**Background**

A maker of teaching robots sells from a catalogue to universities, schools and research labs. It needs a small four-wheeled mobile robot for courses in mapping, navigation and machine vision. Students run their own software on board, drive the robot over lab floors and carpet, and put their own loads on it.

**Goals**

- Carry 5 kg and still turn on the spot on carpet.
- Reach 1 m/s.
- Run 1.5 hours on one charge at an average draw of 23 W.
- Measure distances all round to 20 m and notice a box 150 mm high. At most 30 degrees may be blind, all of it behind.
- Give depth pictures from 1 to 6 m ahead.
- Notice near obstacles at 1.5 m, ahead and behind.
- Let a user change the batteries with one hand tool without disturbing the electronics, and charge them without opening anything.
- Offer two USB ports, HDMI and servo outputs from outside.
- Have a hand switch that cuts all drives.

**Constraints**

- Volume: 300 a year.
- Turning circle: 350 mm over everything, with any aerial upright.
- Height: 250 mm at most.
- Mass: 3.2 kg at most, ready to run.
- Floor: door strips 10 mm high; at least 15 mm clear under the body.
- Environment: dry rooms, 10 to 35 °C, knocks of 3 g from furniture and handling.
- The labs' bench supplies give 12 V through a 5.5 x 2.5 mm barrel plug. Their balancing chargers have a four-pole M8 plug.
- Cost: a middle-priced product. Cost matters, but sound sensing and easy repair matter as much.
- Processes and suppliers are open.

---

## What the brief loads the robot with

I allow 2.84 kg for the robot. With 5 kg on top it weighs 7.84 x 9.81 = 77 N, or 19 N a wheel. Three demands shape the rest: turning that weight on carpet, seeing all round past a camera, and reaching the batteries from outside.

## Turning in 350 mm

| Choice | Option | Result |
|---|---|---|
| Drive | **Four fixed, driven wheels** | Turns on the spot; the tyres scrub, which costs torque |
| | Steered front axle | At 35 degrees of lock the circle exceeds 500 mm |
| | Two driven wheels, two castors | Under a floor 24 mm up, a castor wheel is below 20 mm across and stops at a 10 mm strip |
| Scanner and camera | **Scanner on the deck, camera above and behind** | Scan plane at 132 mm, blind only behind |
| | Camera on the deck in front | A 165 mm bar 60 mm away hides over 100 degrees |
| | Scanner on top of the camera | Scan plane above 180 mm, so a 150 mm box is missed |

The wheels are 86 x 38 mm, with a 105 mm wheelbase and a 197 mm track. The tyres' corners sweep a circle of about 300 mm.

## Wheel torque

With a friction of 0.7 on carpet, a spot turn needs per wheel:

0.7 x 77 N x 0.105 / (4 x 0.197) x 0.043 = 0.31 N m loaded, and 0.11 N m empty.

The torque grows with the wheelbase. Beyond about 126 mm it would pass the 0.37 N m that the drive gives.

Each wheel has a bought 12 V gearmotor with four spur stages, 34.3:1. It stalls at 0.46 N m and 1.92 A. The controller limits it to 1.57 A, which gives 0.37 N m. I count on a quarter of the stall torque, 0.115 N m, as lasting. Empty turning comes too close to that for a guessed friction, so the motors' heating has to be tested; loaded turning is for short moves.

1 m/s takes 222 rpm. A motor with 230 rpm unloaded at 12 V would reach only 0.94 m/s at the cells' nominal 11.1 V, so this one is wound for 230 / 0.94 = 245 rpm at the same torque. All loads together take 4 x 1.57 + 3.6 = 9.9 A, so the 10 A fuse has to be tested. At 9.8 V the converters' 3.6 A become 4.1 and the sum 10.4 A, too much for fuse, cells and holder, so the controller must lower the motors' limit as the voltage falls.

At 11.1 V the unloaded motor gives 245 x 11.1 / 12 = 227 rpm, or 1.02 m/s. Rolling costs the empty robot 0.02 m/s. With 5 kg on the deck it weighs 7.84 / 2.84 = 2.8 times as much and loses about 0.05, which leaves 0.97 m/s. The cure is a winding for more than 245 / 0.97 = 253 rpm. That speed has to be tested too.

The wheel hangs on the 4 mm output shaft, which runs in a bush and a second journal inside the gearhead. At the bush, the wheel's load acts 21.5 mm out and the scrub acts 43 mm down: 19.2 x 21.5 + 13.5 x 43 = 990 N mm, or about 160 MPa in 3.98 mm of steel, and nearly 190 MPa where the shaft's flat begins. That reverses with every turn, so it needs a fatigue sum that counts the notch there, and an endurance test. An outer bearing would relieve the shaft, but would need a carrier outside the wall.

## Cells between the motors

The motors lie across the floor in two opposed pairs, with 80 mm between the pairs. Three 18650 cells lie there, in a holder 62 mm wide. They hold 3 x 3.7 V x 3.5 Ah = 38.9 Wh, which lasts 1.69 h at 23 W. Two cells would last 1.1 h.

The holder hangs under its board and opens downward. A hatch with two screws uncovers the cells and the main fuse. A ribbon pulls the cells out, and a foam pad on the hatch, squeezed from 3 to 2 mm, keeps them seated.

The controller stands above the cells on 30 mm posts, and the computer 20 mm above that. With every load at its limit the cells give 9.9 A at 11.1 V, behind a 10 A fuse.

## Keeping the scan clear

The camera's bracket straddles the space behind the scanner. Its two legs stand edge-on to the scanner's axis, so each 2 mm leg hides 1.7 degrees. Broadside, each would hide about 19. The ferrite on the camera's lead hides about 12 degrees and the aerial 4. Seen from the axis, the total is about 20 degrees, all behind. But the laser and its receiver sit 15 mm to either side, where the legs aren't edge-on, and each loses other headings: together up to about 45 degrees. Without the ferrite up to about 33 would remain, so it must leave the scan plane, the camera's lead must run close behind a leg, and the sector be worked out again from laser and receiver.

The bracket is 2 mm steel. It is (210/70) x (2/1.5)³ = 7 times as stiff in bending as the body's aluminium, which steadies the picture.

Four short-range sensors look through windows in the front and rear walls, the front pair below the cover's lip.

## A folded body

At 300 a year, laser-cut and folded sheet needs no tool of its own. The tub carries everything. The cover carries scanner, camera and aerial. Two bars inside the side walls stiffen the walls' upper edges and give the cover's screws 6.5 mm of thread, where the sheet itself would give 1.5.

A 50 N load in the middle of the deck, taken by a strip 100 mm wide over the 129 mm between the bars, gives 50 x 129 / 4 / 37.5 = 43 MPa, or 129 in a 3 g knock. The sheet yields at about 190; the rise at the deck's openings has to be worked out.

A loose load can slide off onto a foot, so four M3 nuts, 132 x 172 mm apart, are pressed into the deck's corners from below to tie it down. In a knock of 3 g, 5 kg pull with 5 x 9.81 x 3 = 147 N, or 37 N a nut. The nuts lie outside the tub, and the tyres are 17 mm below the sheet, so a screw's end meets neither leads nor boards.

| Piece | Count | Material | Process |
|---|---|---|---|
| Tub, cover, rear panel | 1 each | Aluminium 5052-H32, 1.5 mm | Laser, press brake, tumbling, black powder |
| Hatch | 1 | Same | Same, without bends |
| Camera bracket | 1 | Mild steel S235, 2 mm | Laser, press brake, tumbling, black powder |
| Cover rail | 2 | Aluminium 6061-T6 | Sawn bar, drilled, reamed, tapped |
| Hub | 4 | Brass C360 | Turned from hexagon bar |
| Cell pad | 1 | Foam | Die-cut |
| Controller, cell, rear and range boards | 1, 1, 1, 4 | FR4 | Etched, placed, soldered |

The folds ask for an inner radius of one thickness and for reliefs where the tub's bends meet. Fixed nuts and standoffs are pressed into the sheet after coating.

Bought: gearmotors, model-car wheels with 12 mm hexagons, scanner, depth camera, aerial, computer, inertial module, fans, cells and their holder, connectors and fasteners.

## Air and leads

Air enters through a slot about 3 mm high between the rear panel and the tail, and through seven vents in the floor. A 25 mm fan blows it out through the floor between the front motors.

No lead crosses a driven joint. The camera's lead passes the deck in a grommet wide enough for its USB plug. The leads of camera, scanner and aerial lie in loops, so the open cover can rest beside the robot while still connected.

## Assembly and service

1. Press nuts and standoffs into the sheet; fit the cell board.
2. Screw in motors, fan, range boards and inertial module.
3. Fit the controller, then the computer, and plug in their leads.
4. Add the finished rear panel, then the bars and hubs.
5. Build up the cover beside the tub, plug in its three leads and fix it with six screws.
6. Fit wheels, aerial, cells, fuse and hatch.

Six screws open the robot for repair. One screw frees a wheel.

## Check against the brief

| Target | Verdict |
|---|---|
| 5 kg, turning on carpet | Met for short turns with the load centred, at a friction of 0.7: 0.31 of 0.37 N m. Off-centre loads to be worked out. Grip on real carpet to be tested. Missed as continuous duty, which takes larger gearmotors |
| 1 m/s | Not shown unladen at the cells' nominal 11.1 V: 0.94 x 245 / 230 = 1.0 m/s, without margin on an estimated loss. Missed there with 5 kg: about 0.97, and 1 m/s only above about 11.5 V; needs the faster winding; to be tested |
| 1.5 h at 23 W | Met on rated capacity: 1.69 h |
| 20 m all round, 150 mm box | Scanner rated 25 m, plane at 132 mm; range to be tested |
| Blind sector 30 degrees | Not shown without a payload: about 20 from the axis, up to 45 from laser and receiver, all behind. Missed with most loads over 27 mm high |
| Depth 1 to 6 m; obstacles at 1.5 m | Rated 0.6 to 8 m and 2 m; to be tested |
| Battery change, charging | Met: two screws and one key; M8 socket in the rear wall |
| Ports, 12 V inlet, drive switch | Met, all at the rear |
| 350 mm circle | Met: about 300 mm |
| 250 mm height | Met: 224 mm with the camera tilted fully up |
| 3.2 kg | Met: 2.84 kg |
| 15 mm clearance | Met: 20.8 mm under the hatch's screw heads, before the tyres squash |
| 10 mm strips | Unladen, 7 N x 27.6 mm = 0.19 N m a wheel; loaded, 0.53, above the drive's 0.37, so missed from a standstill. The manual asks for a run-up: at 0.5 m/s the loaded robot brings 7.84 x 0.5² / 2 = 0.98 J, and lifting one axle takes 77 N x 5 mm = 0.39 J. The other axle must help, for grip as well; to be tested. For a standing start its push has to be worked out, or the gearmotors made stronger |
| 3 g knocks; 35 °C | To be tested |
| Middle price | Not costed |

Weak spots, all still open:

- The scanner and camera take up the middle of the deck. A load more than 27 mm high stands in the scan plane and hides part of the view, so a full 5 kg will usually cost some of it. A platform over the scanner would block the camera, so I ask the buyer: may a tall load hide more than 30 degrees?
- The rear switch is the only hardware stop. Does the buyer want a second in front?
- There is no suspension, so on an uneven floor one wheel can lose grip. If that stops a turn, one axle has to pivot.
- The inlet is fused at 5 A, so on the bench the loads can't all run at their limits, and the controller must hold the motors back. It takes 12 V only: a 19 V laptop adapter would be shorted by the clamp diode, and the 5 A fuse might never open: 65 W / 19 V = 3.4 A. The diode would overheat, so a cut-off on the controller opens the inlet's line above 13 V, between the bench's 12 V and the diode's 14 V.

## Tall loads

The model that follows has no place where a tall load leaves the view clear. If the buyer can't accept the hidden part, such a place has to be worked out. The answer holds up the release.

design.py (build123d, millimetres) builds the pieces and their assembly, and ends with product, the parts list, where each made piece names the folder of its shop programs. Its other words: bodies: what moves as one, the first standing still; joins: how the copies of a body hold; joints: a tree, each at 0 in the pose drawn; holds_by: the pair that keeps a setting, or hand, or load; stops: copies that meet at the end of a range; couples: gears, screws, belts and cables; rolls: how it runs on the floor; cables: drawn only; order: each copy with the way it comes from, and how far; show: about six seconds of the product at work; along: threaded on before the wire is fixed; carries: the load of its use; yearly: how many are made in a year; spec: the ratings, loads, sizes and flows of such a product; drives: what moves each axis; tools: tool points with their payload; unit: two parts of one bought reducer or screw. Part 1 of 3:

FILE: design.py
"""It drives toward -x; its left side is -y."""

import math

from build123d import *


# Sheet and holes
SHEET = 1.5
BEND_R = 1.5
BEND_OUT = BEND_R + SHEET
SEAM = 0.25  # between coated sheets
M3_CLEAR, M25_CLEAR = 3.4, 2.9
CLINCH_HOLE = 4.2  # shank of self-clinching M3 nuts and standoffs
BOARD_T, BOARD_R = 1.6, 2
BOARD_M3, BOARD_M25 = 3.2, 2.7

# Wheels
WHEELBASE, TRACK = 105, 197
TYRE_D, TYRE_W = 86, 38
AXLE_Z = TYRE_D / 2
TREAD_DEPTH, TYRE_WALL = 1.2, 2
BLOCKS, BLOCK_W = 64, 2.2
TYRE_SEAM = (1, 0.3)  # the mould's seam round the crown: height, width
TREAD_ROWS = [(2.75, 4.8, 0), (8.25, 4.8, 0.1), (13.7, 4.8, 0.35), (17.4, 1.6, 1.3)]  # from the middle, length, drop below the crown
RIM_D, RIM_W, RIM_WALL = 62, 36, 1.5
BEAD_D, BEAD_W, BEAD_GRIP = 56, 1.5, 0.4  # the beads are stretched onto their seat
SPOKES, SPOKE_W, WINDOW_R = 7, 3.5, 2.75
SPOKE_BACK, HEX_FLOOR, WASHER_SEAT = 4.5, 9.5, 12  # from the rim's middle
SPOKE_ARCH = [(5.25, 14.3), (18, 17), (26.5, 15.8)]  # radius, height
LIP_R, LIP_BLEND = 29, 3.2
HEX_AF, HEX_PLAY, HEX_CORNER_R = 12, 0.1, 1.5  # 12 mm model-car wheel hexagon
RIM_HOLE = 4.5
FOAM_D, FOAM_W = 82, 30  # larger than the carcass, so that it backs the tread
HUB_L, HUB_D, HUB_ROUND_L, HUB_CORNER_D = 30, 11.5, 20, 13.3
HUB_BORE, HUB_BORE_L, HUB_PILOT, HUB_PILOT_L = 4, 11, 3.8, 12  # for the gearmotor's 4 mm D-shaft
HUB_TAP_L, HUB_CORE, SET_SCREW_AT = 11.5, 3.3, 4.5
EDGE = 0.4  # lead-in chamfer

# Gearmotor, 25 mm frame
GEARHEAD_D, GEARHEAD_L, GEARHEAD_PLATE = 25, 21, 4
MOTOR_SCREW_PITCH, BOSS_D, BOSS_L = 17, 7, 2.5
SHAFT_D, SHAFT_L, SHAFT_FLAT = 3.98, 12, 1.5
CAN_D, CAN_END, ENCODER_AT = 24.4, -52, -53.5
MODULE, PINION_TEETH, WHEEL_TEETH = 0.35, 10, (26, 24, 22, 25)  # four stages, 34.3:1
GEAR_W, GEAR_STEP, FIRST_GEAR_AT = 2.5, 3.5, -18.5
JOURNAL_D, MIDDLE_PLATE_AT, MIDDLE_PLATE_T = 3, -11.5, 3  # the output shaft's second bearing

# Tub
TUB_W, TUB_Z = 152, 24
WALL_Y = TUB_W / 2 - SHEET  # inner face of a side wall
FLOOR_Z = TUB_Z + SHEET
DECK_Z, NOSE_X = 105, -100
FRONT_X, FRONT_TOP = NOSE_X + SHEET + SEAM, 84
FLOOR_FRONT, FLOOR_REAR = -76, 80
REAR_X, REAR_WALL_TOP = 89, 50  # set in, so that tail and tyres guard the rocker and the ports
RELIEF = 3
BAY_Y, HATCH_OPENING = -7, (60.4, 96)  # uncovers the cells and the main fuse
VENT_X, VENT_L, VENT_W, VENT_PITCH, VENTS = 58, 20, 3, 8, 7
FAN_X, FAN_W, FAN_T, FAN_HOLES = -58, 25, 10, (20, 20)  # 25 mm fan on the floor, between the front motors
GRILLE, GRILLE_PITCH = (14, 21, 24, 21, 14), 4.5  # the slots under it
CHARGE_AT, CHARGE_HOLE = (0, 42.5), 8.4  # M8 panel socket for the charger, in the rear wall
RANGE_Y, RANGE_FRONT_Z, RANGE_SCREW_PITCH, RANGE_WINDOW = 50.5, 57.5, 37, (26, 6)
RANGE_REAR_Z = 41.5

# Cover and its rails
DECK_W, DECK_FRONT, DECK_REAR = 192, -82, 80
WAIST_L = 50
WING = (DECK_W - TUB_W) / 2
LIP_Z, LIP_W, LIP_TAPER_Z = 65, 158, 85
TAIL = 15.5  # run and drop of the 45 degree tail
CORNER_R = 1.5  # the outline's corners are eased for the hand
UNDER_DECK = DECK_Z - SHEET
COVER_SCREW_X = (-69, 0, 69)
PAYLOAD_NUTS = (132, 172)  # pitch of the nuts that tie a load down, over the tyres
RAIL_L, RAIL_W, RAIL_H = 148, 10, 15
RAIL_Y, RAIL_Z = WALL_Y - RAIL_W / 2, UNDER_DECK - RAIL_H / 2
RAIL_SCREW_X = (-58, -8, 8, 58)
DOWEL_X, DOWEL_D, DOWEL_L, DOWEL_PROUD, DOWEL_CLEAR = (-21, 21), 3, 10, 1, 3.4
DOWEL_HOLE = 2.98  # reamed for a press fit
GROMMET_AT, GROMMET_HOLE = (27.5, 4), (12, 20)  # passes a USB-A plug
CLIP_AT, CLIP_DROP = (-20, 23), 6.2  # holds the camera's lead under the deck

# Lidar
LIDAR_X, LIDAR_D, LIDAR_H, LIDAR_BASE_H = -20, 76, 41, 18.5
LIDAR_CAP_D, LIDAR_CAP_R, LIDAR_GAP = 74.5, 10, 0.5
LIDAR_PCD, LIDAR_LEAD_Y, LIDAR_LEAD_HOLE = 56, -22, (14, 8)
SCAN_H, LIDAR_EYE_PITCH, LIDAR_HEADING = 27, 30, 40

# Camera and its bracket
BRIDGE_Z, BRACKET_T = 168, 2  # bent at a radius of one thickness
LEG_ANGLE = 30  # each leg stands edge-on to the lidar's axis
LEG_BOTTOM, LEG_NECK, LEG_TOP = (68, 97), (66, 92), (62, 93.5)  # from the lidar's axis to the front and rear edge
LEG_NECK_H = 48
FOOT_W, FOOT_NUT_IN, FOOT_NUT_R = 13, 8, (74, 91)
TONGUE_X, TONGUE_W = 16, 35
MOUNT_X, MOUNT_D, MOUNT_L, MOUNT_CLEAR, MOUNT_WASHER = 36, 6, 8, 6.6, 1.6  # the M6 socket in the camera's foot
MOUNT_INSERT_D = 9
CAMERA_L, CAMERA_H, CAMERA_DEPTH = 165, 30, 40
CAMERA_HINGE, CAMERA_RISE, CAMERA_FRONT, CAMERA_TILT = (29.5, 0, 183.5), 20, -22, 4
CAMERA_RECESS, CAMERA_EYES, CAMERA_EYE_D = 1.8, (37.5, -12.5, -37.5), 15
CAMERA_MIC_Y, CAMERA_DOT_Y, CAMERA_DOT_Z = 60, 24, 5.3
CAMERA_SLITS, CAMERA_SLIT_W, CAMERA_SLIT_PITCH = 3, 0.7, 1.2
CAMERA_WALL, CAMERA_ROOM_AT, OPTICS_DEPTH = 2.5, 6, 20
STAND_X, STAND_L, STAND_W, STAND_H, STAND_PAD = 5.5, 45, 61, 13, 1.5
KNUCKLE_D, KNUCKLE_W = 10, 24
FERRITE_AT, FERRITE_LEAN, FERRITE_D, FERRITE_L = (52.5, 0, 133.5), 14, 15, 24
USB_LEAD_D = 3.6

# Antenna
ANTENNA_Y, ANTENNA_HOLE = -53, 6.7  # RP-SMA bulkhead socket, 1/4-36: 6.5 once coated
SMA_D, SMA_PITCH = 6.35, 0.706
ANTENNA_D, ANTENNA_SEAT, ANTENNA_KNUCKLE, ANTENNA_L, ANTENNA_BEND = 10, 3, 25, 85, 37

# Cells, their holder and board, and the hatch
CELL_D, CELL_L, CELL_PITCH, CELL_BUTTON = 18.5, 69, 20, (6.6, 1.2)  # protected 18650
CELL_BOARD, CELL_BOARD_HOLES, CELL_POST = (62, 118), (48, 110), 22
CELL_BOARD_Z = TUB_Z + CELL_POST
HOLDER_W, HOLDER_L, HOLDER_H, HOLDER_WALL, RIB_H = 62, 80, 18, 1.3, 11
SHOULDER_W, SHOULDER_GAP, SHOULDER_PROUD = 14, 8, 0.7  # only a cell's button passes between them to the plus contact
CONTACT_W, CONTACT_T, CONTACT_R, PLUS_T = 10, 0.25, 1.5, 0.4
CONTACT_ROOT, CONTACT_KNEE, CONTACT_TIP = 37.4, (34, -13.5), (36, -17.5)  # from the bay's middle; the knee is drawn 0.4 into the cell
CONTACT_STOP = 1  # the knee meets its stop so far behind; with no cell it stands 1.2 further in, so it presses with 6 N
PIN_W, PIN_HOLE, PIN_L = 1.9, 2, 3
PULL_W, PULL_T, PULL_TAB = 10, 0.2, 20
CELL_Z = CELL_BOARD_Z - HOLDER_WALL - PULL_T - CELL_D / 2
PAD_T, PAD_SIZE, PAD_R = 3, (56, 50), 3  # the cells squeeze it by a third
CELL_SOCKETS = {"cells": ("VH2", 8, -50.5, 0), "balance": ("MF2", -10, -50.5, 0)}  # kind, x, y, turn
FUSE_AT, FUSE_PINS, FUSE_HOLE = (15, -40.5), (9.92, 3.4), 1.78  # mini blade fuse, in a Keystone 3568 holder
FUSE_HOLDER, FUSE_BODY, FUSE_BLADE = (16, 6.7, 7.4), (10.9, 3.8, 8.8), (2.8, 0.8, 6.5)
HATCH_LAP, HATCH_TAB_W = 2.3, 16

# Electronics
CONTROLLER_SIZE, CONTROLLER_HOLES, CONTROLLER_POST = (85, 94), (72, 84), 30
CONTROLLER_Z = FLOOR_Z + CONTROLLER_POST
COMPUTER_SIZE, COMPUTER_X, COMPUTER_POST = (85.6, 56.5), -1, 20
COMPUTER_HOLES, COMPUTER_HOLES_X = (58, 49), 10.3  # UP Board hole pattern
COMPUTER_Z = CONTROLLER_Z + BOARD_T + COMPUTER_POST
PROCESSOR_X, PROCESSOR_H, SINK_SIZE, SINK_FAN_T = 8, 1.5, (46, 30, 7), 7
USB_A, HDMI_A = (12, 4.5), (14, 4.5)  # plug shells
USB_GRIP, USB_RELIEF, RADIO_BODY, HDMI_GRIP, HDMI_OUTLET = (15.5, 7.8, 22), 10, (16.5, 7.8, 26), (20, 10.5, 18), 14.5
COAX_JACK, COAX_OUTLET = (2.4, 3), (6, 3.5)  # MMCX
USB_PORTS = [(-18.75, 5.6), (-0.75, 5.6), (-18.75, 14.1), (-0.75, 14.1)]  # y and z on the computer
USB_MOUTH, COMPUTER_HDMI_X, COMPUTER_JACK_X, COMPUTER_SIDE_PORT_Z = -44.8, 10.5, 29, 5.1
GPIO_AT = (30.5, -18.5)
RANGE_BOARD, RANGE_SPACER, RANGE_SPACER_HOLE = (47, 16), 3, 4.3
IMU_AT, IMU_SIZE, IMU_PITCH, STANDOFF_L = (0, 64), (28, 16), 21, 8
ADAPTER_AT, ADAPTER_SIZE, ADAPTER_SOCKET_X = (-54, 76), (36, 16, 8), -8  # high on the left wall, where a hand reaches its plug
SOCKET_FAMILY = {"XH": (2.5, 4.9, 5.75, 7, 9.8), "PH": (2, 3.9, 4.5, 6, 8), "VH": (3.96, 5.7, 9.4, 9.7, 16.5), "IDC": (2.54, 10.2, 8.9, 9.1, 14),
                 "MF": (3, 6.65, 7.4, 9.9, 17.6)}  # pitch, ends, width, height, mated height
CONTROLLER_SOCKETS = {  # kind, x, y, turn
    "front left": ("XH6", -21, -42.5, 0), "rear left": ("XH6", 21, -42.5, 0), "front right": ("XH6", -21, 42.5, 180), "rear right": ("XH6", 21, 42.5, 180),
    "range 1": ("PH5", -33, -33.5, 0), "range 2": ("PH5", 33, -33.5, 0), "range 3": ("PH5", -33, 33.5, 180), "range 4": ("PH5", 33, 33.5, 180),
    "serial": ("PH6", -18, -33.5, 0), "imu": ("PH5", 0, 42.5, 180), "computer": ("XH4", -12, 33.5, 180), "lidar": ("PH2", -22.7, 33.5, 180),
    "battery": ("VH2", 16, -33.5, 0), "switch": ("VH4", 0, -41, 0), "ribbon": ("IDC13", 37, 0, 90), "fan": ("XH2", -37, 0, 90)}
RANGE_SOCKET_AT = (0, 4.5)
VH_HOLE, VH_ROW, VH_PEG, VH_PEG_AT = 1.7, 0.35, 1.4, (-1.5, 3.4)  # JST VH pins, and the peg from pin 1

# Rear panel and its board
PANEL_Z, PANEL_TOP, PANEL_FLANGE = REAR_WALL_TOP + SEAM, 89.5, 14  # cooling air comes in between its top edge and the tail
PANEL_SCREW_X, PANEL_SCREW_Z = REAR_X - 8.2, (77.5, 85)  # clear of the rear tyres
REAR_BOARD, REAR_BOARD_HOLES, REAR_BOARD_AT = (84, 34), (76, 26), (-7, 70)
REAR_BOARD_X = REAR_X - STANDOFF_L - BOARD_T
REAR_FRONT = {"expansion": ("IDC5", -23, -10.5), "sensor": ("IDC3", -3.5, -10.5), "servo": ("servo", 13.6, -10.5), "usb": ("usb", 28, -10.5)}
REAR_BACK = {"ribbon": ("IDC13", -REAR_BOARD_AT[0], 1.5)}
LAMPS = [(-29 + 5 * k, 12) for k in range(6)]
BUTTONS = [(6 + 11 * k, 11.5) for k in range(3)]
HEADER_OPENING, LAMP_HOLE, BUTTON_HOLE = (67.4, 9.8), 3.5, 4.2
ROCKER_AT, ROCKER_CUT, INLET_AT, INLET_HOLE = (-59, 76), (13.1, 19.4), (-59, 58), 8.4
USB_PANEL_AT, USB_NOSE, HDMI_PANEL_AT, HDMI_NOSE = (52, 76), (14.5, 16), (52, 58.5), (16, 7)  # the noses come through, flush with the panel
NOSE_PLAY, EAR_PITCH = 0.6, 28  # a plug 22 wide passes between the ears' screws

ON_FLOOR = (Align.CENTER, Align.CENTER, Align.MIN)
HANGING = (Align.CENTER, Align.CENTER, Align.MAX)


def facing(point, z_dir, x_dir=None):
    """A place at point, with its z axis along z_dir."""
    return Plane(point, x_dir or ((0, 1, 0) if z_dir[0] else (1, 0, 0)), z_dir).location


def corners(pitch, centre=(0, 0)):
    """The four points of a rectangular hole pattern."""
    return [(centre[0] + i * pitch[0] / 2, centre[1] + j * pitch[1] / 2) for i in (-1, 1) for j in (-1, 1)]


def polar(radius, angle):
    return radius * math.cos(math.radians(angle)), radius * math.sin(math.radians(angle))


def folded(plane, points, side):
    """The section of sheet whose outer face is folded through points."""
    with BuildSketch(plane) as section:
        with BuildLine():
            FilletPolyline(*points, radius=BEND_OUT)
            offset(amount=SHEET, side=side)
        make_face()
    return section.sketch


def turned(*points):
    """The half section of a round piece, from (radius, z) points."""
    with BuildSketch(Plane.XZ) as section:
        Polygon(*points, align=None)
    return section.sketch


def leg_plane(side):
    """The inner face of a bracket leg: x runs outward from the lidar's axis, y up."""
    return Plane((0, 0, 0), (*polar(1, side * LEG_ANGLE), 0), (*polar(1, side * LEG_ANGLE - 90), 0))


def gear_pins():
    """Where the gearhead's three pins stand."""
    first, second, third, last = (MODULE * (PINION_TEETH + teeth) / 2 for teeth in WHEEL_TEETH)
    apart = lambda a, b, between: math.degrees(math.acos((a * a + b * b - between * between) / (2 * a * b)))
    return [polar(first, 90 - apart(first, last, second)), polar(last, 90), polar(last, 90 + apart(last, last, third))]


LIDAR_SCREWS = [polar(LIDAR_PCD / 2, 45 + 90 * k) for k in range(4)]
FOOT_NUTS = [(x, side * y) for side in (-1, 1) for x, y, _ in (Vector(*polar(r, LEG_ANGLE)) + Vector(*polar(FOOT_NUT_IN, LEG_ANGLE - 90)) for r in FOOT_NUT_R)]
CELL_POSTS = corners(CELL_BOARD_HOLES, (0, BAY_Y))
BAYS = [Pos(k * CELL_PITCH, 0) * Rot(0, 0, 180 * abs(k)) for k in (-1, 0, 1)]  # a bay's plus end lies toward its +y
CELL_PINS = [[tuple((bay * Pos(0, y)).position - Vector(0, BAY_Y))[:2] for y in (CELL_L / 2 + PLUS_T / 2, -CONTACT_ROOT - CONTACT_T / 2)] for bay in BAYS]  # plus and minus, on the board
FAN_SCREWS = corners(FAN_HOLES, (FAN_X, 0))
IMU_POSTS = [(IMU_AT[0] + side * IMU_PITCH / 2, IMU_AT[1]) for side in (-1, 1)]
HATCH_SCREWS = [(0, BAY_Y + side * CELL_BOARD_HOLES[1] / 2) for side in (-1, 1)]
COMPUTER_POSTS = corners(COMPUTER_HOLES, (COMPUTER_X + COMPUTER_HOLES_X, 0))
PANEL_EARS = [(y + side * EAR_PITCH / 2, z) for y, z in (USB_PANEL_AT, HDMI_PANEL_AT) for side in (-1, 1)]
TAIL_SOCKET = facing((DECK_REAR + TAIL / 2, ANTENNA_Y, -TAIL / 2), (1, 0, 1), (-1, 0, 1))


# ---------------------------------------------------------------- Sheet metal and rails
def make_tub():
    """Floor, both side walls and the chamfered ends in one blank. Origin: under the middle of the floor."""
    front_rise, rear_rise, top = FLOOR_FRONT - FRONT_X, REAR_X - FLOOR_REAR, UNDER_DECK - SEAM - TUB_Z
    fold_front, fold_rear = FLOOR_FRONT + RELIEF, FLOOR_REAR - RELIEF
    with BuildPart() as tub:
        ends = [(FRONT_X, FRONT_TOP - TUB_Z), (FRONT_X, front_rise), (FLOOR_FRONT, 0), (FLOOR_REAR, 0), (REAR_X, rear_rise), (REAR_X, REAR_WALL_TOP - TUB_Z)]
        extrude(folded(Plane.XZ, ends, Side.LEFT), amount=WALL_Y - SEAM, both=True)
        with BuildSketch(Plane.XZ.offset(TUB_W / 2 - BEND_OUT), Plane.XZ.offset(-TUB_W / 2)):  # corner reliefs, square to the sloping ends
            Polygon((FLOOR_FRONT - 2 * RELIEF, 0), (FLOOR_REAR + 2 * RELIEF, 0), (FLOOR_REAR, 2 * RELIEF), (FLOOR_FRONT, 2 * RELIEF), align=None)
        extrude(amount=BEND_OUT, mode=Mode.SUBTRACT)
        sides = [(-TUB_W / 2, top), (-TUB_W / 2, 0), (TUB_W / 2, 0), (TUB_W / 2, top)]
        extrude(folded(Plane.YZ.offset(fold_front), sides, Side.LEFT), amount=fold_rear - fold_front, dir=(1, 0, 0))
        nose, tail = DECK_FRONT + SHEET, DECK_REAR - SHEET
        with BuildSketch(Plane.XZ.offset(WALL_Y), Plane.XZ.offset(-TUB_W / 2)):  # side walls
            Polygon((FLOOR_FRONT - BEND_OUT, BEND_OUT), (FLOOR_REAR + BEND_OUT, BEND_OUT), (REAR_X, rear_rise), (REAR_X, top - REAR_X + tail),
                    (tail, top), (nose, top), (FRONT_X, top + FRONT_X - nose), (FRONT_X, front_rise), align=None)
        extrude(amount=SHEET)
        with BuildSketch(Plane.XZ):  # holes of both side walls
            with Locations([(side * WHEELBASE / 2, AXLE_Z - TUB_Z) for side in (-1, 1)]):
                Circle(BOSS_D / 2 + 0.15)
                with GridLocations(MOTOR_SCREW_PITCH, 0, 2, 1):
                    Circle(M3_CLEAR / 2)
            with Locations([(x, RAIL_Z - TUB_Z) for x in RAIL_SCREW_X] + [(PANEL_SCREW_X, z - TUB_Z) for z in PANEL_SCREW_Z]):
                Circle(M3_CLEAR / 2)
            with Locations([(x, RAIL_Z - TUB_Z) for x in DOWEL_X]):
                Circle(DOWEL_CLEAR / 2)
        extrude(amount=TUB_W, both=True, mode=Mode.SUBTRACT)
        for x, z in ((FRONT_X, RANGE_FRONT_Z), (REAR_X - SHEET, RANGE_REAR_Z)):
            with BuildSketch(Plane.YZ.offset(x)):  # range sensors' windows
                with Locations([(side * RANGE_Y, z - TUB_Z) for side in (-1, 1)]):
                    RectangleRounded(*RANGE_WINDOW, 1)
                    with GridLocations(RANGE_SCREW_PITCH, 0, 2, 1):
                        Circle(M3_CLEAR / 2)
            extrude(amount=SHEET, mode=Mode.SUBTRACT)
        with Locations(facing((REAR_X, CHARGE_AT[0], CHARGE_AT[1] - TUB_Z), (1, 0, 0))):
            Hole(CHARGE_HOLE / 2, depth=SHEET)
        with BuildSketch():  # hatch opening, vents, the fan's grille and fixings in the floor
            with Locations((0, BAY_Y)):
                RectangleRounded(*HATCH_OPENING, 2)
            with Locations(corners(CONTROLLER_HOLES)):
                Circle(M3_CLEAR / 2)
            with Locations(IMU_POSTS + HATCH_SCREWS + CELL_POSTS):
                Circle(CLINCH_HOLE / 2)
            with Locations((VENT_X, 0)), GridLocations(0, VENT_PITCH, 1, VENTS):
                SlotOverall(VENT_L, VENT_W)
            with Locations(FAN_SCREWS):
                Circle(M25_CLEAR / 2)
            for k, length in enumerate(GRILLE, -(len(GRILLE) // 2)):
                with Locations((FAN_X, k * GRILLE_PITCH)):
                    SlotOverall(length, VENT_W)
        extrude(amount=SHEET, mode=Mode.SUBTRACT)
    return tub.part


def make_cover():
    """Deck with wings, sloping nose, lip and tail. Origin: on the deck, over the product's origin."""
    with BuildPart() as cover:
        line = [(NOSE_X, LIP_Z - DECK_Z), (NOSE_X, NOSE_X - DECK_FRONT), (DECK_FRONT, 0), (DECK_REAR, 0), (DECK_REAR + TAIL, -TAIL)]
        extrude(folded(Plane.XZ, line, Side.RIGHT), amount=DECK_W / 2, both=True)
        with BuildSketch():
            Polygon((-WAIST_L / 2, TUB_W / 2), (WAIST_L / 2, TUB_W / 2), (WAIST_L / 2 + WING, DECK_W / 2), (-WAIST_L / 2 - WING, DECK_W / 2), align=None)
            mirror(about=Plane.XZ)
            with Locations([(x, side * RAIL_Y) for x in COVER_SCREW_X for side in (-1, 1)] + [(LIDAR_X + x, y) for x, y in LIDAR_SCREWS + FOOT_NUTS]):
                Circle(M3_CLEAR / 2)
            with Locations((LIDAR_X, LIDAR_LEAD_Y)):
                SlotOverall(*LIDAR_LEAD_HOLE)
            with Locations(GROMMET_AT):
                SlotOverall(GROMMET_HOLE[1], GROMMET_HOLE[0], rotation=90)
        extrude(amount=-SHEET, mode=Mode.SUBTRACT)
        with BuildSketch(Plane.YZ.offset(NOSE_X)):  # the lip's cut corners
            Polygon((LIP_W / 2, LIP_Z - DECK_Z), (DECK_W / 2, LIP_Z - DECK_Z), (DECK_W / 2, LIP_TAPER_Z - DECK_Z), align=None)
            mirror(about=Plane.YZ)
        extrude(amount=SHEET, mode=Mode.SUBTRACT)
        fillet(cover.edges().filter_by(GeomType.LINE).filter_by(lambda e: abs(e.length - SHEET) < 0.01), CORNER_R)
        with Locations(TAIL_SOCKET):
            Hole(ANTENNA_HOLE / 2, depth=2 * SHEET)
        with Locations(corners(PAYLOAD_NUTS)):
            Hole(CLINCH_HOLE / 2, depth=SHEET)
    return cover.part


def make_camera_bracket():
    """A bridge on two splayed legs with feet folded inward. Origin: on the deck, on the lidar's axis."""
    height, plane, bend = BRIDGE_Z - DECK_Z, leg_plane(-1), 2 * BRACKET_T
    inward = -plane.z_dir
    with BuildPart() as bracket:
        with BuildSketch(plane):  # leg
            with BuildLine():
                Polyline((LEG_NECK[0], LEG_NECK_H), (LEG_BOTTOM[0], bend), (LEG_BOTTOM[1], bend), (LEG_NECK[1], LEG_NECK_H))
                RadiusArc((LEG_NECK[1], LEG_NECK_H), (LEG_TOP[1], height - bend), 35)
                Line((LEG_TOP[1], height - bend), (LEG_TOP[0], height - bend))
                RadiusArc((LEG_TOP[0], height - bend), (LEG_NECK[0], LEG_NECK_H), 25)
            make_face()
        extrude(amount=BRACKET_T)
        for (front, rear), z, way in ((LEG_BOTTOM, bend, -1), (LEG_TOP, height - bend, 1)):  # its two bends
            with BuildSketch(Plane(plane.x_dir * front + Vector(0, 0, z), inward, plane.x_dir)):
                with Locations((BRACKET_T, 0)):
                    Circle(bend)
                    Circle(BRACKET_T, mode=Mode.SUBTRACT)
                    Rectangle(bend, bend, align=(Align.MAX, Align.MIN if way > 0 else Align.MAX), mode=Mode.INTERSECT)
            extrude(amount=rear - front)
        with BuildSketch(Plane((0, 0, 0), plane.x_dir, (0, 0, 1))) as foot:
            with Locations((LEG_BOTTOM[0], BRACKET_T)):
                Rectangle(LEG_BOTTOM[1] - LEG_BOTTOM[0], FOOT_W - BRACKET_T, align=(Align.MIN, Align.MIN))
            fillet(foot.vertices().group_by(Axis.Y)[-1], 4)
        extrude(amount=BRACKET_T)
        front, rear = (plane.x_dir * r + inward * BRACKET_T for r in LEG_TOP)
        with BuildSketch(Plane.XY.offset(height - BRACKET_T)):  # half of the bridge, with the tongue under the camera
            Polygon((TONGUE_X - LIDAR_X, 0), (TONGUE_X - LIDAR_X, -TONGUE_W / 2), (front.X, front.Y), (rear.X, rear.Y),
                    (rear.X + 3 * inward.X, rear.Y + 3 * inward.Y), (rear.X + 3 * inward.X, 0), align=None)
        extrude(amount=BRACKET_T)
        mirror(about=Plane.XZ)
        with Locations([(x, y, 0) for x, y in FOOT_NUTS]):
            Cylinder(CLINCH_HOLE / 2, BRACKET_T, align=ON_FLOOR, mode=Mode.SUBTRACT)
        with Locations((MOUNT_X - LIDAR_X, 0, height)):
            Hole(MOUNT_CLEAR / 2, depth=BRACKET_T)
    return bracket.part


def make_rear_panel():
    """Carries the switch, the sockets and the rear board. Origin: the middle of its outer face's lower edge"""
    half = WALL_Y - SEAM
    with BuildPart() as panel:
        extrude(folded(Plane.XY, [(-PANEL_FLANGE, -half), (0, -half), (0, half), (-PANEL_FLANGE, half)], Side.LEFT), amount=PANEL_TOP - PANEL_Z, dir=(0, 0, 1))
        with BuildSketch(Plane((0, 0, -PANEL_Z), (0, 1, 0), (1, 0, 0))):
            with Locations(REAR_BOARD_AT):
                with Locations(corners(REAR_BOARD_HOLES)):
                    Circle(CLINCH_HOLE / 2)
                with Locations(LAMPS):
                    Circle(LAMP_HOLE / 2)
                with Locations(BUTTONS):
                    Circle(BUTTON_HOLE / 2)
                with Locations((0, REAR_FRONT["servo"][2])):
                    RectangleRounded(*HEADER_OPENING, 0.5)
            with Locations(ROCKER_AT):
                Rectangle(*ROCKER_CUT)
            for place, (width, height) in ((USB_PANEL_AT, USB_NOSE), (HDMI_PANEL_AT, HDMI_NOSE)):
                with Locations(place):
                    Rectangle(width + NOSE_PLAY, height + NOSE_PLAY)
            with Locations(INLET_AT):
                Circle(INLET_HOLE / 2)
            with Locations(PANEL_EARS):
                Circle(M3_CLEAR / 2)
        extrude(amount=-SHEET, mode=Mode.SUBTRACT)
        with BuildSketch(Plane.XZ):
            with Locations([(PANEL_SCREW_X - REAR_X, z - PANEL_Z) for z in PANEL_SCREW_Z]):
                Circle(CLINCH_HOLE / 2)
        extrude(amount=half, both=True, mode=Mode.SUBTRACT)
    return panel.part


def make_hatch():
    """Closes the cells' opening in the floor"""
    with BuildPart() as hatch:
        with BuildSketch() as outline:
            with Locations((0, BAY_Y)):
                Rectangle(*(size + 2 * HATCH_LAP for size in HATCH_OPENING))
                Rectangle(HATCH_TAB_W, CELL_BOARD_HOLES[1] + 12)
            fillet(outline.vertices(), 4)
            with Locations(HATCH_SCREWS):
                Circle(M3_CLEAR / 2, mode=Mode.SUBTRACT)
        extrude(amount=SHEET)
    return hatch.part


def make_cover_rail():
    """Stiffens a side wall and takes the cover's screws; all M3 holes are tapped through"""
    with BuildPart() as rail:
        Box(RAIL_L, RAIL_W, RAIL_H)
        with Locations([(x, 0, RAIL_H / 2) for x in COVER_SCREW_X]):
            Hole(3 / 2)
        with Locations(Plane.XZ.offset(RAIL_W / 2)):
            with Locations([(x, 0) for x in RAIL_SCREW_X]):
                Hole(3 / 2)
            with Locations([(x, 0) for x in DOWEL_X]):
                CounterSinkHole(DOWEL_HOLE / 2, DOWEL_HOLE / 2 + 0.3, counter_sink_angle=90)
    return rail.part


# ---------------------------------------------------------------- Bought model-car wheel, and its hub; z points outward
def rim_face():
    """The space in front of the rim's outer face from the washer's pocket to the lip, as a (radius, z) section."""
    with BuildLine() as face:
        ThreePointArc(*SPOKE_ARCH)
        Line(SPOKE_ARCH[-1], (LIP_R, RIM_W / 2))
    with BuildSketch() as section:
        with BuildLine():
            add(face.edges())
            Polyline((LIP_R, RIM_W / 2), (LIP_R, RIM_W), (SPOKE_ARCH[0][0], RIM_W), SPOKE_ARCH[0])
        make_face()
        fillet(section.vertices().sort_by_distance(SPOKE_ARCH[-1])[0], LIP_BLEND)
    return section.sketch


def rim_window():
    """The opening between two spokes, about the x axis."""
    half = 180 / SPOKES
    apex = Vector(SPOKE_W / 2 / math.sin(math.radians(half)), 0)
    with BuildSketch() as window:
        Polygon(apex, apex + Vector(*polar(RIM_D, -half)), apex + Vector(*polar(RIM_D, half)), align=None)
        with Locations(Rot(0, 0, 180)):
            Circle(BEAD_D / 2 - RIM_WALL, mode=Mode.INTERSECT)
        fillet(window.vertices(), WINDOW_R)
    return window.sketch


def make_rim():
    bore, seat, lip, half = BEAD_D / 2 - RIM_WALL, BEAD_D / 2, RIM_D / 2, RIM_W / 2
    with BuildPart() as rim:
        revolve(turned((0, SPOKE_BACK), (bore, SPOKE_BACK), (bore, EDGE - half), (bore + EDGE, -half), (lip - EDGE, -half), (lip, EDGE - half), (lip, RIM_WALL - half),
                       (seat, RIM_WALL - half), (seat, half - RIM_WALL), (lip, half - RIM_WALL), (lip, half - EDGE), (lip - EDGE, half), (0, half)))
        revolve(Plane.XZ * rim_face(), mode=Mode.SUBTRACT)
        with Locations((0, 0, half)):
            CounterBoreHole(RIM_HOLE / 2, SPOKE_ARCH[0][0], half - WASHER_SEAT)
        window = rim_window()
        with BuildSketch():
            with PolarLocations(0, SPOKES, 90):
                add(window)
        extrude(amount=RIM_W, mode=Mode.SUBTRACT)
        with BuildSketch(Plane.XY.offset(SPOKE_BACK)) as hexagon:
            RegularPolygon((HEX_AF + HEX_PLAY) / 2, 6, major_radius=False)
            fillet(hexagon.vertices(), HEX_CORNER_R)
        extrude(amount=HEX_FLOOR - SPOKE_BACK, mode=Mode.SUBTRACT)
        mouth = rim.faces().filter_by(Plane.XY).filter_by_position(Axis.Z, SPOKE_BACK - 0.01, SPOKE_BACK + 0.01)[0]
        chamfer(mouth.inner_wires().sort_by_distance((0, 0, SPOKE_BACK))[0].edges(), EDGE)
    return rim.part


def tyre_section():
    """The carcass, as (radius, z): crown, shoulders, side walls and the beads that sit inside the rim's lips."""
    crown, seat, lip, wall = TYRE_D / 2 - TREAD_DEPTH, BEAD_D / 2 - BEAD_GRIP, RIM_D / 2 + 0.1, TYRE_W / 2
    bead = RIM_W / 2 - RIM_WALL
    with BuildSketch() as section:
        with BuildLine():
            outer = [(crown - 0.45, 15.5), (crown - 1.2, 17.6), (crown - 3, 18.6), (35, wall), (lip, wall - 0.7)]
            inner = [(crown - TYRE_WALL - 0.4, 15), (crown - TYRE_WALL - 0.9, 16.1), (crown - TYRE_WALL - 2, 16.6)]
            for side in (1, -1):
                out, ins = [(r, side * z) for r, z in outer], [(r, side * z) for r, z in inner]
                ThreePointArc(*out[:3])
                ThreePointArc(*out[2:])
                Polyline(out[-1], (lip, side * bead), (seat, side * bead), (seat, side * (bead - BEAD_W)), (lip + 1, side * (bead - BEAD_W)), (lip + 3, ins[-1][1]), ins[-1])
                ThreePointArc(*ins)
            ThreePointArc(outer[0], (crown, 0), (outer[0][0], -outer[0][1]))
            ThreePointArc(inner[0], (crown - TYRE_WALL, 0), (inner[0][0], -inner[0][1]))
        make_face()
    return section.sketch


def make_tyre():
    with BuildPart() as tyre:
        revolve(Plane.XZ * tyre_section())
        with BuildSketch(Plane.XZ):
            with Locations((TYRE_D / 2 - TREAD_DEPTH, 0)):
                Rectangle(2 * TYRE_SEAM[0], TYRE_SEAM[1])
        revolve()
        blocks = []
        for row, (middle, length, drop) in enumerate(TREAD_ROWS):
            block = Solid.make_box(TYRE_WALL + 0.4, BLOCK_W, length, Plane((TYRE_D / 2 - drop - TYRE_WALL - 0.4, -BLOCK_W / 2, -length / 2)))
            for side in (1, -1):
                stagger = (row + (side < 0)) % 2 / 2
                blocks += [Pos(0, 0, side * middle) * Rot(0, 0, (k + stagger) * 360 / BLOCKS) * block for k in range(BLOCKS)]
        add(Compound(blocks), clean=False)
    return tyre.part


def make_tyre_foam():
    """The tyre's insert"""
    with BuildPart() as foam:
        Cylinder(FOAM_D / 2, FOAM_W)
        Hole(BEAD_D / 2)
    return foam.part


def make_hub():
    """Reamed for the D-shaft, M3 set screw on its flat, M4 for the wheel screw"""
    neck, tips, mouth = HUB_D / 2, HUB_CORNER_D / 2, HUB_BORE / 2
    with BuildPart() as hub:
        with BuildSketch():
            RegularPolygon(HEX_AF / 2, 6, major_radius=False)
        extrude(amount=HUB_L)
        revolve(turned((mouth + EDGE, 0), (neck - EDGE, 0), (neck, EDGE), (neck, HUB_ROUND_L), (tips, HUB_ROUND_L + tips - neck), (tips, HUB_L - 1), (tips - 1, HUB_L),
                       (mouth + EDGE, HUB_L), (mouth, HUB_L - EDGE), (mouth, HUB_L - HUB_TAP_L), (HUB_CORE / 2, HUB_L - HUB_TAP_L), (HUB_CORE / 2, HUB_PILOT_L + 0.15),
                       (HUB_PILOT / 2, HUB_PILOT_L), (HUB_PILOT / 2, HUB_BORE_L), (mouth, HUB_BORE_L), (mouth, EDGE)), mode=Mode.INTERSECT)
        with Locations(facing((0, 0, SET_SCREW_AT), (0, 1, 0))):
            Cylinder(3 / 2, HUB_D, align=ON_FLOOR, mode=Mode.SUBTRACT)
    return hub.part


# ---------------------------------------------------------------- Bought cell holder and fuse; they hang under the cell board
def make_cell_holder():
    """Open toward the hatch. Origin: the middle of the face that lies on the board."""
    end, inside, room = CELL_L / 2, HOLDER_L / 2 - HOLDER_WALL, HOLDER_H - HOLDER_WALL
    floor = Plane.XY.offset(-HOLDER_WALL)
    with BuildPart() as holder:
        with BuildSketch():
            RectangleRounded(HOLDER_W, HOLDER_L, HOLDER_WALL)
        extrude(amount=-HOLDER_H)
        with BuildSketch(floor):
            Rectangle(HOLDER_W - 2 * HOLDER_WALL, 2 * inside)
            with Locations(BAYS):  # the plus contacts' backing and shoulders stay
                with Locations((0, end - SHOULDER_PROUD)):
                    Rectangle(SHOULDER_W, HOLDER_H, align=(Align.CENTER, Align.MIN), mode=Mode.SUBTRACT)
                with Locations((0, end + PLUS_T)):
                    Rectangle(SHOULDER_GAP, HOLDER_H, align=(Align.CENTER, Align.MAX))
        extrude(amount=-room, mode=Mode.SUBTRACT)
        with BuildSketch(floor):  # ribs between the cells, parted for the pull ribbon
            with GridLocations(CELL_PITCH, end + PULL_W, 2, 2):
                Rectangle(HOLDER_WALL, end - PULL_W)
        extrude(amount=-RIB_H)
        with Locations(BAYS), Locations((0, -inside, CONTACT_KNEE[1])):  # the leaves' stops
            Box(SHOULDER_GAP, inside - end - CONTACT_T - CONTACT_STOP, 1.6, align=(Align.CENTER, Align.MIN, Align.CENTER))
        with BuildSketch(floor):  # polarity, sunk in each bay
            with Locations(BAYS):
                with GridLocations(0, 0.7 * CELL_L, 1, 2):
                    Rectangle(7, 1.5)
                with Locations((0, 0.35 * CELL_L)):
                    Rectangle(1.5, 7)
        extrude(amount=0.4, mode=Mode.SUBTRACT)
        with BuildSketch(floor):  # slots that grip the contacts
            with Locations(BAYS):
                with Locations((0, end)):
                    Rectangle(SHOULDER_GAP, PLUS_T, align=(Align.CENTER, Align.MIN))
                with Locations((0, -CONTACT_ROOT)):
                    Rectangle(CONTACT_W, CONTACT_T, align=(Align.CENTER, Align.MAX))
        extrude(amount=HOLDER_WALL, mode=Mode.SUBTRACT)
    return holder.part


def make_cell_contact():
    """The minus leaf: its knee presses on the cell's end, with a lead-in below and a solder pin above. Origin: the bay's."""
    path = [(CONTACT_ROOT, 0), (CONTACT_ROOT, -HOLDER_WALL - 1), CONTACT_KNEE, CONTACT_TIP]
    with BuildPart() as contact:
        with BuildSketch(Plane.YZ):
            with BuildLine():
                FilletPolyline(*[(-y, z) for y, z in path], radius=CONTACT_R)
                offset(amount=CONTACT_T, side=Side.RIGHT)
            make_face()
        extrude(amount=CONTACT_W / 2, both=True)
        with Locations((0, -CONTACT_ROOT)):
            Box(PIN_W, CONTACT_T, PIN_L, align=(Align.CENTER, Align.MAX, Align.MIN))
    return contact.part


def make_plus_contact():
    """A fixed plate behind the shoulders, with its solder pin. Origin: the bay's."""
    with BuildPart() as contact:
        with Locations((0, CELL_L / 2)):
            Box(SHOULDER_GAP, PLUS_T, HOLDER_H - 3, align=(Align.CENTER, Align.MIN, Align.MAX))
            Box(PIN_W, PLUS_T, PIN_L, align=(Align.CENTER, Align.MIN, Align.MIN))
    return contact.part


def make_pull_ribbon():
    """Stuck to the holder's floor at one end, it passes behind the cells and ends in a tab that lifts them out. Origin: on the middle cell's axis."""
    r = CELL_D / 2
    with BuildPart() as ribbon:
        with BuildSketch(Plane.XZ):
            with BuildLine():
                Line((-CELL_PITCH - r, r), (CELL_PITCH, r))
                ThreePointArc((CELL_PITCH, r), (CELL_PITCH + r, 0), (CELL_PITCH, -r))
                Line((CELL_PITCH, -r), (CELL_PITCH - PULL_TAB, -r))
                offset(amount=PULL_T, side=Side.LEFT)
            make_face()
        extrude(amount=PULL_W / 2, both=True)
    return ribbon.part


def fuse_blades(grip=0):
    with BuildSketch() as blades:
        with GridLocations(FUSE_BODY[0] - FUSE_BLADE[0], 0, 2, 1):
            Rectangle(FUSE_BLADE[0], FUSE_BLADE[1] - grip)
    return blades.sketch


def make_fuse_holder():
    """Origin: the middle of its mouth."""
    with BuildPart() as holder:
        Box(*FUSE_HOLDER, align=HANGING)
        extrude(fuse_blades(0.04), amount=-FUSE_BLADE[2], mode=Mode.SUBTRACT)  # its clips spring onto the blades
    return holder.part


def make_fuse():
    with BuildPart() as fuse:
        Box(*FUSE_BODY, align=ON_FLOOR)
        extrude(fuse_blades(), amount=-FUSE_BLADE[2])
    return fuse.part


def make_cell_pad():
    with BuildPart() as pad:
        with BuildSketch():
            RectangleRounded(*PAD_SIZE, PAD_R)
        extrude(amount=PAD_T)
    return pad.part


# ---------------------------------------------------------------- The maker's circuit boards, bare
def bare_board(size, holes):
    with BuildPart() as board:
        with BuildSketch():
            RectangleRounded(*size, BOARD_R)
            for diameter, places in holes:
                with Locations(places):
                    Circle(diameter / 2, mode=Mode.SUBTRACT)
        extrude(amount=BOARD_T)
    return board.part


def vh_holes(sockets):
    """The holes for the pins and pegs of the JST VH sockets among these."""
    holes = []
    for kind, x, y, _ in sockets.values():
        if kind.startswith("VH"):
            ways = int(kind[2:])
            pins = [Vector(x + (k - (ways - 1) / 2) * SOCKET_FAMILY["VH"][0], y + VH_ROW) for k in range(ways)]
            holes += [(VH_HOLE, pins), (VH_PEG, [pins[0] + VH_PEG_AT])]
    return holes


def make_controller_board():
    return bare_board(CONTROLLER_SIZE, [(BOARD_M3, corners(CONTROLLER_HOLES)), (BOARD_M25, COMPUTER_POSTS), *vh_holes(CONTROLLER_SOCKETS)])


def make_cell_board():
    pins = [pin for pair in CELL_PINS for pin in pair]
    return bare_board(CELL_BOARD, [(BOARD_M3, corners(CELL_BOARD_HOLES)), (PIN_HOLE, pins), (FUSE_HOLE, corners(FUSE_PINS, FUSE_AT)), *vh_holes(CELL_SOCKETS)])


def make_rear_board():
    return bare_board(REAR_BOARD, [(BOARD_M3, corners(REAR_BOARD_HOLES))])


def make_range_board():
    return bare_board(RANGE_BOARD, [(RANGE_SPACER_HOLE, [(side * RANGE_SCREW_PITCH / 2, 0) for side in (-1, 1)])])


# ---------------------------------------------------------------- Bought gearmotor; origin on the gearhead's face
def make_gearhead():
    with BuildPart() as case:
        room, back = GEARHEAD_D / 2 - 0.8, 2 - GEARHEAD_L
        revolve(turned((BOSS_D / 2, 0), (GEARHEAD_D / 2, 0), (GEARHEAD_D / 2, -GEARHEAD_L), (3, -GEARHEAD_L), (3, back), (room, back), (room, -GEARHEAD_PLATE), (BOSS_D / 2, -GEARHEAD_PLATE)))
        with BuildSketch(Plane.XY.offset(MIDDLE_PLATE_AT)):  # middle plate, beside the gears
            Circle(GEARHEAD_D / 2 - 0.4)
            with Locations((0, -0.6)):
                Rectangle(GEARHEAD_D, GEARHEAD_D, align=(Align.CENTER, Align.MIN), mode=Mode.SUBTRACT)
            Circle(JOURNAL_D / 2 + 0.7)
            Circle(JOURNAL_D / 2, mode=Mode.SUBTRACT)
        extrude(amount=MIDDLE_PLATE_T)
        for stage, (x, y) in enumerate(gear_pins()):  # shouldered pins
            low = FIRST_GEAR_AT + stage * GEAR_STEP
            with Locations((x, y, back)):
                Cylinder(1.3, -GEARHEAD_PLATE - back, align=ON_FLOOR)
            with Locations((x, y, low - 0.05)):
                Cylinder(1.4, GEAR_STEP + GEAR_W + 0.1, align=ON_FLOOR, mode=Mode.SUBTRACT)
                Cylinder(0.98, GEAR_STEP + GEAR_W + 0.1, align=ON_FLOOR)
        with GridLocations(MOTOR_SCREW_PITCH, 0, 2, 1):
            Hole(3 / 2, depth=GEARHEAD_PLATE)
    return case.part


def make_gearhead_bush():
    with BuildPart() as bush:
        revolve(turned((2.01, -GEARHEAD_PLATE), (BOSS_D / 2, -GEARHEAD_PLATE), (BOSS_D / 2, BOSS_L - EDGE), (BOSS_D / 2 - EDGE, BOSS_L), (2.01, BOSS_L)))
    return bush.part


def make_compound_gear(stage):
    """Wheel and pinion, drawn at their pitch circles."""
    wheel, pinion = MODULE * WHEEL_TEETH[stage] / 2 - 0.02, MODULE * PINION_TEETH / 2 - 0.02
    with BuildPart() as gear:
        revolve(turned((1, 0), (wheel, 0), (wheel, GEAR_W), (pinion, GEAR_W), (pinion, GEAR_STEP + GEAR_W), (1, GEAR_STEP + GEAR_W)))
    return gear.part


def make_output_shaft():
    wheel, low, r, top = MODULE * WHEEL_TEETH[-1] / 2 - 0.02, FIRST_GEAR_AT + 3 * GEAR_STEP, SHAFT_D / 2, -GEARHEAD_PLATE - 0.05
    with BuildPart() as shaft:
        revolve(turned((0, low), (wheel, low), (wheel, low + GEAR_W), (3, low + GEAR_W), (3, top), (r, top), (r, BOSS_L + 0.05), (3, BOSS_L + 0.05), (3, BOSS_L + 0.5), (r, BOSS_L + 0.5),
                       (r, SHAFT_L - EDGE), (r - EDGE, SHAFT_L), (0, SHAFT_L)))
        with Locations((0, 0, MIDDLE_PLATE_AT)):
            Cylinder(JOURNAL_D / 2 - 0.01, low - MIDDLE_PLATE_AT, align=ON_FLOOR)
        with Locations((0, SHAFT_FLAT, BOSS_L + 1.5)):
            Box(SHAFT_D, SHAFT_D, SHAFT_L, align=(Align.CENTER, Align.MIN, Align.MIN), mode=Mode.SUBTRACT)
    return shaft.part


def make_motor_can():
    """With its magnets and end bushes."""
    front = -GEARHEAD_L
    with BuildPart() as can:
        revolve(turned((1.02, front + 2), (3, front + 2), (3, front), (CAN_D / 2, front), (CAN_D / 2, CAN_END), (1.02, CAN_END), (1.02, CAN_END + 2), (11.4, CAN_END + 2),
                       (11.4, -45), (8.2, -45), (8.2, -25), (11.4, -25), (11.4, front - 1), (1.02, front - 1)))
    return can.part


def make_motor_rotor():
    """Pinion, armature, commutator and the encoder's magnet disc on one shaft."""
    pinion, end = MODULE * PINION_TEETH / 2 - 0.02, ENCODER_AT - 6.5
    with BuildPart() as rotor:
        revolve(turned((0, FIRST_GEAR_AT + GEAR_W), (pinion, FIRST_GEAR_AT + GEAR_W), (pinion, FIRST_GEAR_AT), (1, FIRST_GEAR_AT), (1, -22.05), (2, -22.05), (2, -25), (7.8, -25), (7.8, -45),
                       (2.5, -45), (2.5, CAN_END + 2.05), (1, CAN_END + 2.05), (1, end + 3), (7, end + 3), (7, end), (0, end)))
    return rotor.part


def make_encoder_board():
    with BuildPart() as board:
        with Locations((0, 0, ENCODER_AT)):
            Cylinder(11.5, BOARD_T, align=HANGING)
            Hole(2)
            with GridLocations(17, 0, 2, 1):  # the motor's terminals
                Box(0.6, 2, CAN_END - ENCODER_AT, align=ON_FLOOR)
        with Locations((0, 0, ENCODER_AT - BOARD_T)):
            with PolarLocations(8.6, 2, 225, 180):  # Hall sensors
                Box(1.5, 4, 4.5, align=HANGING)
            with Locations((0, 9.6)):  # the lead's header
                Box(10, 3.8, 3.5, align=HANGING)
    return board.part


# ---------------------------------------------------------------- Bought lidar
def make_lidar_base():
    r = LIDAR_D / 2
    with BuildPart() as base:
        revolve(turned((0, 0), (r - 0.3, 0), (r, 0.3), (r, LIDAR_BASE_H - 0.6), (r - 0.6, LIDAR_BASE_H), (r - 2, LIDAR_BASE_H), (r - 2, 6), (14, 6), (14, 9), (12.5, 9), (12.5, 16), (10.5, 16), (10.5, 3), (0, 3)))
        with Locations(LIDAR_SCREWS):
            Cylinder(3 / 2, 5.5, align=ON_FLOOR, mode=Mode.SUBTRACT)
    return base.part


def make_lidar_stator():
    with BuildPart() as stator:
        with BuildSketch(Plane.XY.offset(6)):
            Circle(30)
            Circle(21.5, mode=Mode.SUBTRACT)
            with PolarLocations(28, 18):
                Rectangle(8, 2.5, mode=Mode.SUBTRACT)
        extrude(amount=8)
    return stator.part


def ring(bore, outside, width):
    with BuildPart() as part:
        Cylinder(outside / 2, width, align=ON_FLOOR)
        Hole(bore / 2)
    return part.part


def make_lidar_inner_ring():
    return ring(25, 28.8, 7)


def make_lidar_outer_ring():
    return ring(28.9, 37, 7)


def make_lidar_coil():
    """The fixed one of the two power coils."""
    return ring(15, 21, 7)


def make_lidar_rotor():
    """Platter with bearing hub, magnet ring and the turning power coil round the optical link."""
    top, r = LIDAR_BASE_H + LIDAR_GAP + 1, LIDAR_CAP_D / 2 - 1.5
    with BuildPart() as rotor:
        revolve(turned((3, 8), (7, 8), (7, 17.5), (17, 17.5), (17, 16), (18.5, 16), (18.5, 9), (20.5, 9), (20.5, 17.5), (30.5, 17.5), (30.5, 7), (33.5, 7), (33.5, top - 1), (r, top - 1), (r, top), (3, top)))
    return rotor.part

def make_lidar_optics():
    """Laser and receiver, on their block."""
    with BuildPart() as optics:
        with Locations((0, 0, LIDAR_BASE_H + LIDAR_GAP + 1)):
            Box(34, 46, 13, align=ON_FLOOR)
        with Locations([facing((17, side * LIDAR_EYE_PITCH / 2, SCAN_H), (1, 0, 0)) for side in (-1, 1)]):
            Cylinder(4.5, 11, align=ON_FLOOR)
    return optics.part


def make_lidar_cap():
    low, r = LIDAR_BASE_H + LIDAR_GAP, LIDAR_CAP_D / 2
    with BuildPart() as cap:
        for wall, mode in ((0, Mode.ADD), (1.5, Mode.SUBTRACT)):
            with BuildSketch(Plane.XZ) as section:
                Polygon((0, low), (r - wall, low), (r - wall, LIDAR_H - wall - 0.8), (0, LIDAR_H - wall), align=None)
                fillet(section.vertices().group_by(Axis.X)[-1].sort_by(Axis.Y)[-1], LIDAR_CAP_R - wall)
            revolve(mode=mode)
        with Locations([facing((20, side * LIDAR_EYE_PITCH / 2, SCAN_H), (1, 0, 0)) for side in (-1, 1)]):  # windows
            Cylinder(4.5, r, align=ON_FLOOR, mode=Mode.SUBTRACT)
    return cap.part


# ---------------------------------------------------------------- Bought depth camera; origin on its tilt axis
def make_camera_bar():
    face = Plane((CAMERA_FRONT, 0, CAMERA_RISE), (0, 1, 0), (1, 0, 0))
    with BuildPart() as bar:
        with BuildSketch(face):
            SlotOverall(CAMERA_L, CAMERA_H)
        extrude(amount=CAMERA_DEPTH)
        fillet(bar.faces().filter_by(Plane.YZ).edges(), 0.8)
        with BuildSketch(face):  # the dished face inside the bezel
            SlotOverall(CAMERA_L - 4.6, CAMERA_H - 4.6)
        extrude(amount=CAMERA_RECESS, taper=45, mode=Mode.SUBTRACT)
        with BuildSketch(face):  # seam between sleeve and bezel
            SlotOverall(CAMERA_L - 2.2, CAMERA_H - 2.2)
            SlotOverall(CAMERA_L - 3, CAMERA_H - 3, mode=Mode.SUBTRACT)
        extrude(amount=0.6, mode=Mode.SUBTRACT)
        with BuildSketch(face.offset(1.5)):  # a ribbed band along each end
            with GridLocations(CAMERA_L, CAMERA_SLIT_PITCH, 2, CAMERA_SLITS):
                Rectangle(1.6, CAMERA_SLIT_W)
        extrude(amount=CAMERA_DEPTH - 3, mode=Mode.SUBTRACT)
        with BuildSketch(face.offset(CAMERA_RECESS)):  # windows, microphones and the proximity sensor's two eyes
            with Locations([(y, 0) for y in CAMERA_EYES]):
                Circle(CAMERA_EYE_D / 2)
            with GridLocations(2 * CAMERA_MIC_Y, 0, 2, 1):
                SlotOverall(2.6, 1.2, rotation=90)
            with Locations((CAMERA_DOT_Y, CAMERA_DOT_Z), (CAMERA_DOT_Y, -CAMERA_DOT_Z)):
                Circle(1.6)
        extrude(amount=3, mode=Mode.SUBTRACT)
        with Locations(face), Locations([(y, 0) for y in CAMERA_EYES]):  # apertures behind the windows
            Cylinder(4, CAMERA_ROOM_AT + 1, align=ON_FLOOR, mode=Mode.SUBTRACT)
        with BuildSketch(face.offset(CAMERA_ROOM_AT)):  # room for optics and board
            SlotOverall(CAMERA_L - 2 * CAMERA_WALL, CAMERA_H - 2 * CAMERA_WALL)
        extrude(amount=CAMERA_DEPTH - CAMERA_ROOM_AT - CAMERA_WALL, mode=Mode.SUBTRACT)
        with BuildSketch(Plane.XZ):  # knuckle
            Circle(KNUCKLE_D / 2)
            Rectangle(KNUCKLE_D - 3, CAMERA_RISE - CAMERA_H / 2, align=(Align.CENTER, Align.MIN))
            Circle(2, mode=Mode.SUBTRACT)
        extrude(amount=KNUCKLE_W / 2, both=True)
    return bar.part


def make_camera_optics():
    """Projector, colour camera and infrared camera on their frame; z points rearward"""
    with BuildPart() as optics:
        with Locations([(y, 0) for y in CAMERA_EYES]):
            Cylinder(6, OPTICS_DEPTH / 2, align=ON_FLOOR)
        with Locations((0, 0, OPTICS_DEPTH)):
            Box(104, 21, OPTICS_DEPTH / 2, align=HANGING)
    return optics.part


def make_camera_board():
    """With the depth processor"""
    with BuildPart() as board:
        Box(135, 23, BOARD_T, align=ON_FLOOR)
        with Locations((0, 0, BOARD_T)), GridLocations(30, 0, 3, 1):
            Box(12, 12, 1.5, align=ON_FLOOR)
    return board.part


def make_camera_window():
    with BuildPart() as window:
        revolve(turned((0, 0), (CAMERA_EYE_D / 2, 0), (CAMERA_EYE_D / 2, 2.3), (3.6, 2.3), (3, 1), (2.2, 1), (1.4, 1.5), (0, 1.7)))
    return window.part


def make_camera_foot():
    x, low = STAND_X - CAMERA_HINGE[0], BRIDGE_Z - CAMERA_HINGE[2]
    face = Plane((x, 0, low + STAND_PAD + STAND_H / 2), (0, 1, 0), (1, 0, 0))
    with BuildPart() as foot:
        with BuildSketch(face):
            SlotOverall(STAND_W, STAND_H)
        extrude(amount=STAND_L)
        fillet(foot.faces().filter_by(Plane.YZ).edges(), 0.6)
        with BuildSketch(face):
            SlotOverall(STAND_W - 2.6, STAND_H - 2.6)
        extrude(amount=0.4, mode=Mode.SUBTRACT)
        with Locations((x + STAND_L / 2 + 4, 0, low)):  # sole
            Box(STAND_L - 12, STAND_W - STAND_H - 4, STAND_PAD, align=ON_FLOOR)
        with BuildSketch(Plane.XZ):  # hinge cheeks, pocket and pin
            Circle(KNUCKLE_D / 2 - 1.5)
        extrude(amount=KNUCKLE_W / 2 + 5, both=True)
        with BuildSketch(Plane.XZ):
            Circle(KNUCKLE_D / 2 + 0.3)
            Circle(2, mode=Mode.SUBTRACT)
        extrude(amount=KNUCKLE_W / 2 + 0.05, both=True, mode=Mode.SUBTRACT)
        with Locations((MOUNT_X - CAMERA_HINGE[0], 0, low)):
            Cylinder(MOUNT_INSERT_D / 2, MOUNT_L, align=ON_FLOOR, mode=Mode.SUBTRACT)
    return foot.part


def make_camera_insert():
    return ring(MOUNT_D, MOUNT_INSERT_D, MOUNT_L)


def make_lead_ferrite():
    """The clip-on ferrite on the camera's lead."""
    with BuildPart() as ferrite:
        with BuildSketch():
            RectangleRounded(FERRITE_D - 1.5, FERRITE_D - 1.5, 4.5)
        extrude(amount=FERRITE_L / 2, both=True)
        fillet(ferrite.faces().filter_by(Plane.XY).edges(), 1)
        with Locations((0, 1 - FERRITE_D / 2)), Locations((0, 0, -6), (0, 0, 6)):  # latches
            Box(4, 2, 5)
        with GridLocations(0, FERRITE_D - 1.5, 1, 2):  # the seam between its halves
            Box(0.4, 0.8, FERRITE_L, mode=Mode.SUBTRACT)
        Cylinder(3.2, FERRITE_L + 4)
        Hole(USB_LEAD_D / 2)
    return ferrite.part


def make_grommet():
    """Oval, for the camera's lead"""
    with BuildPart() as grommet:
        for grow, low, high, mode in ((3, -SHEET - 1.2, -SHEET, Mode.ADD), (0, -SHEET, 0, Mode.ADD), (3, 0, 1.2, Mode.ADD), (-2.4, -SHEET - 1.2, 1.2, Mode.SUBTRACT)):
            with BuildSketch(Plane.XY.offset(low)):
                SlotOverall(GROMMET_HOLE[1] + grow, GROMMET_HOLE[0] + grow, rotation=90)
            extrude(amount=high - low, mode=mode)
    return grommet.part


def make_lead_clip():
    """Sticks under the deck and grips the camera's lead"""
    with BuildPart() as clip:
        Box(14, 14, 1, align=HANGING)
        Box(6, USB_LEAD_D + 2.4, CLIP_DROP + USB_LEAD_D / 2 + 0.5, align=HANGING)
        with BuildSketch(Plane.YZ):
            with Locations((0, -CLIP_DROP)):
                Circle(USB_LEAD_D / 2)
                Rectangle(USB_LEAD_D - 1, USB_LEAD_D, align=(Align.CENTER, Align.MAX))
        extrude(amount=3, both=True, mode=Mode.SUBTRACT)
    return clip.part
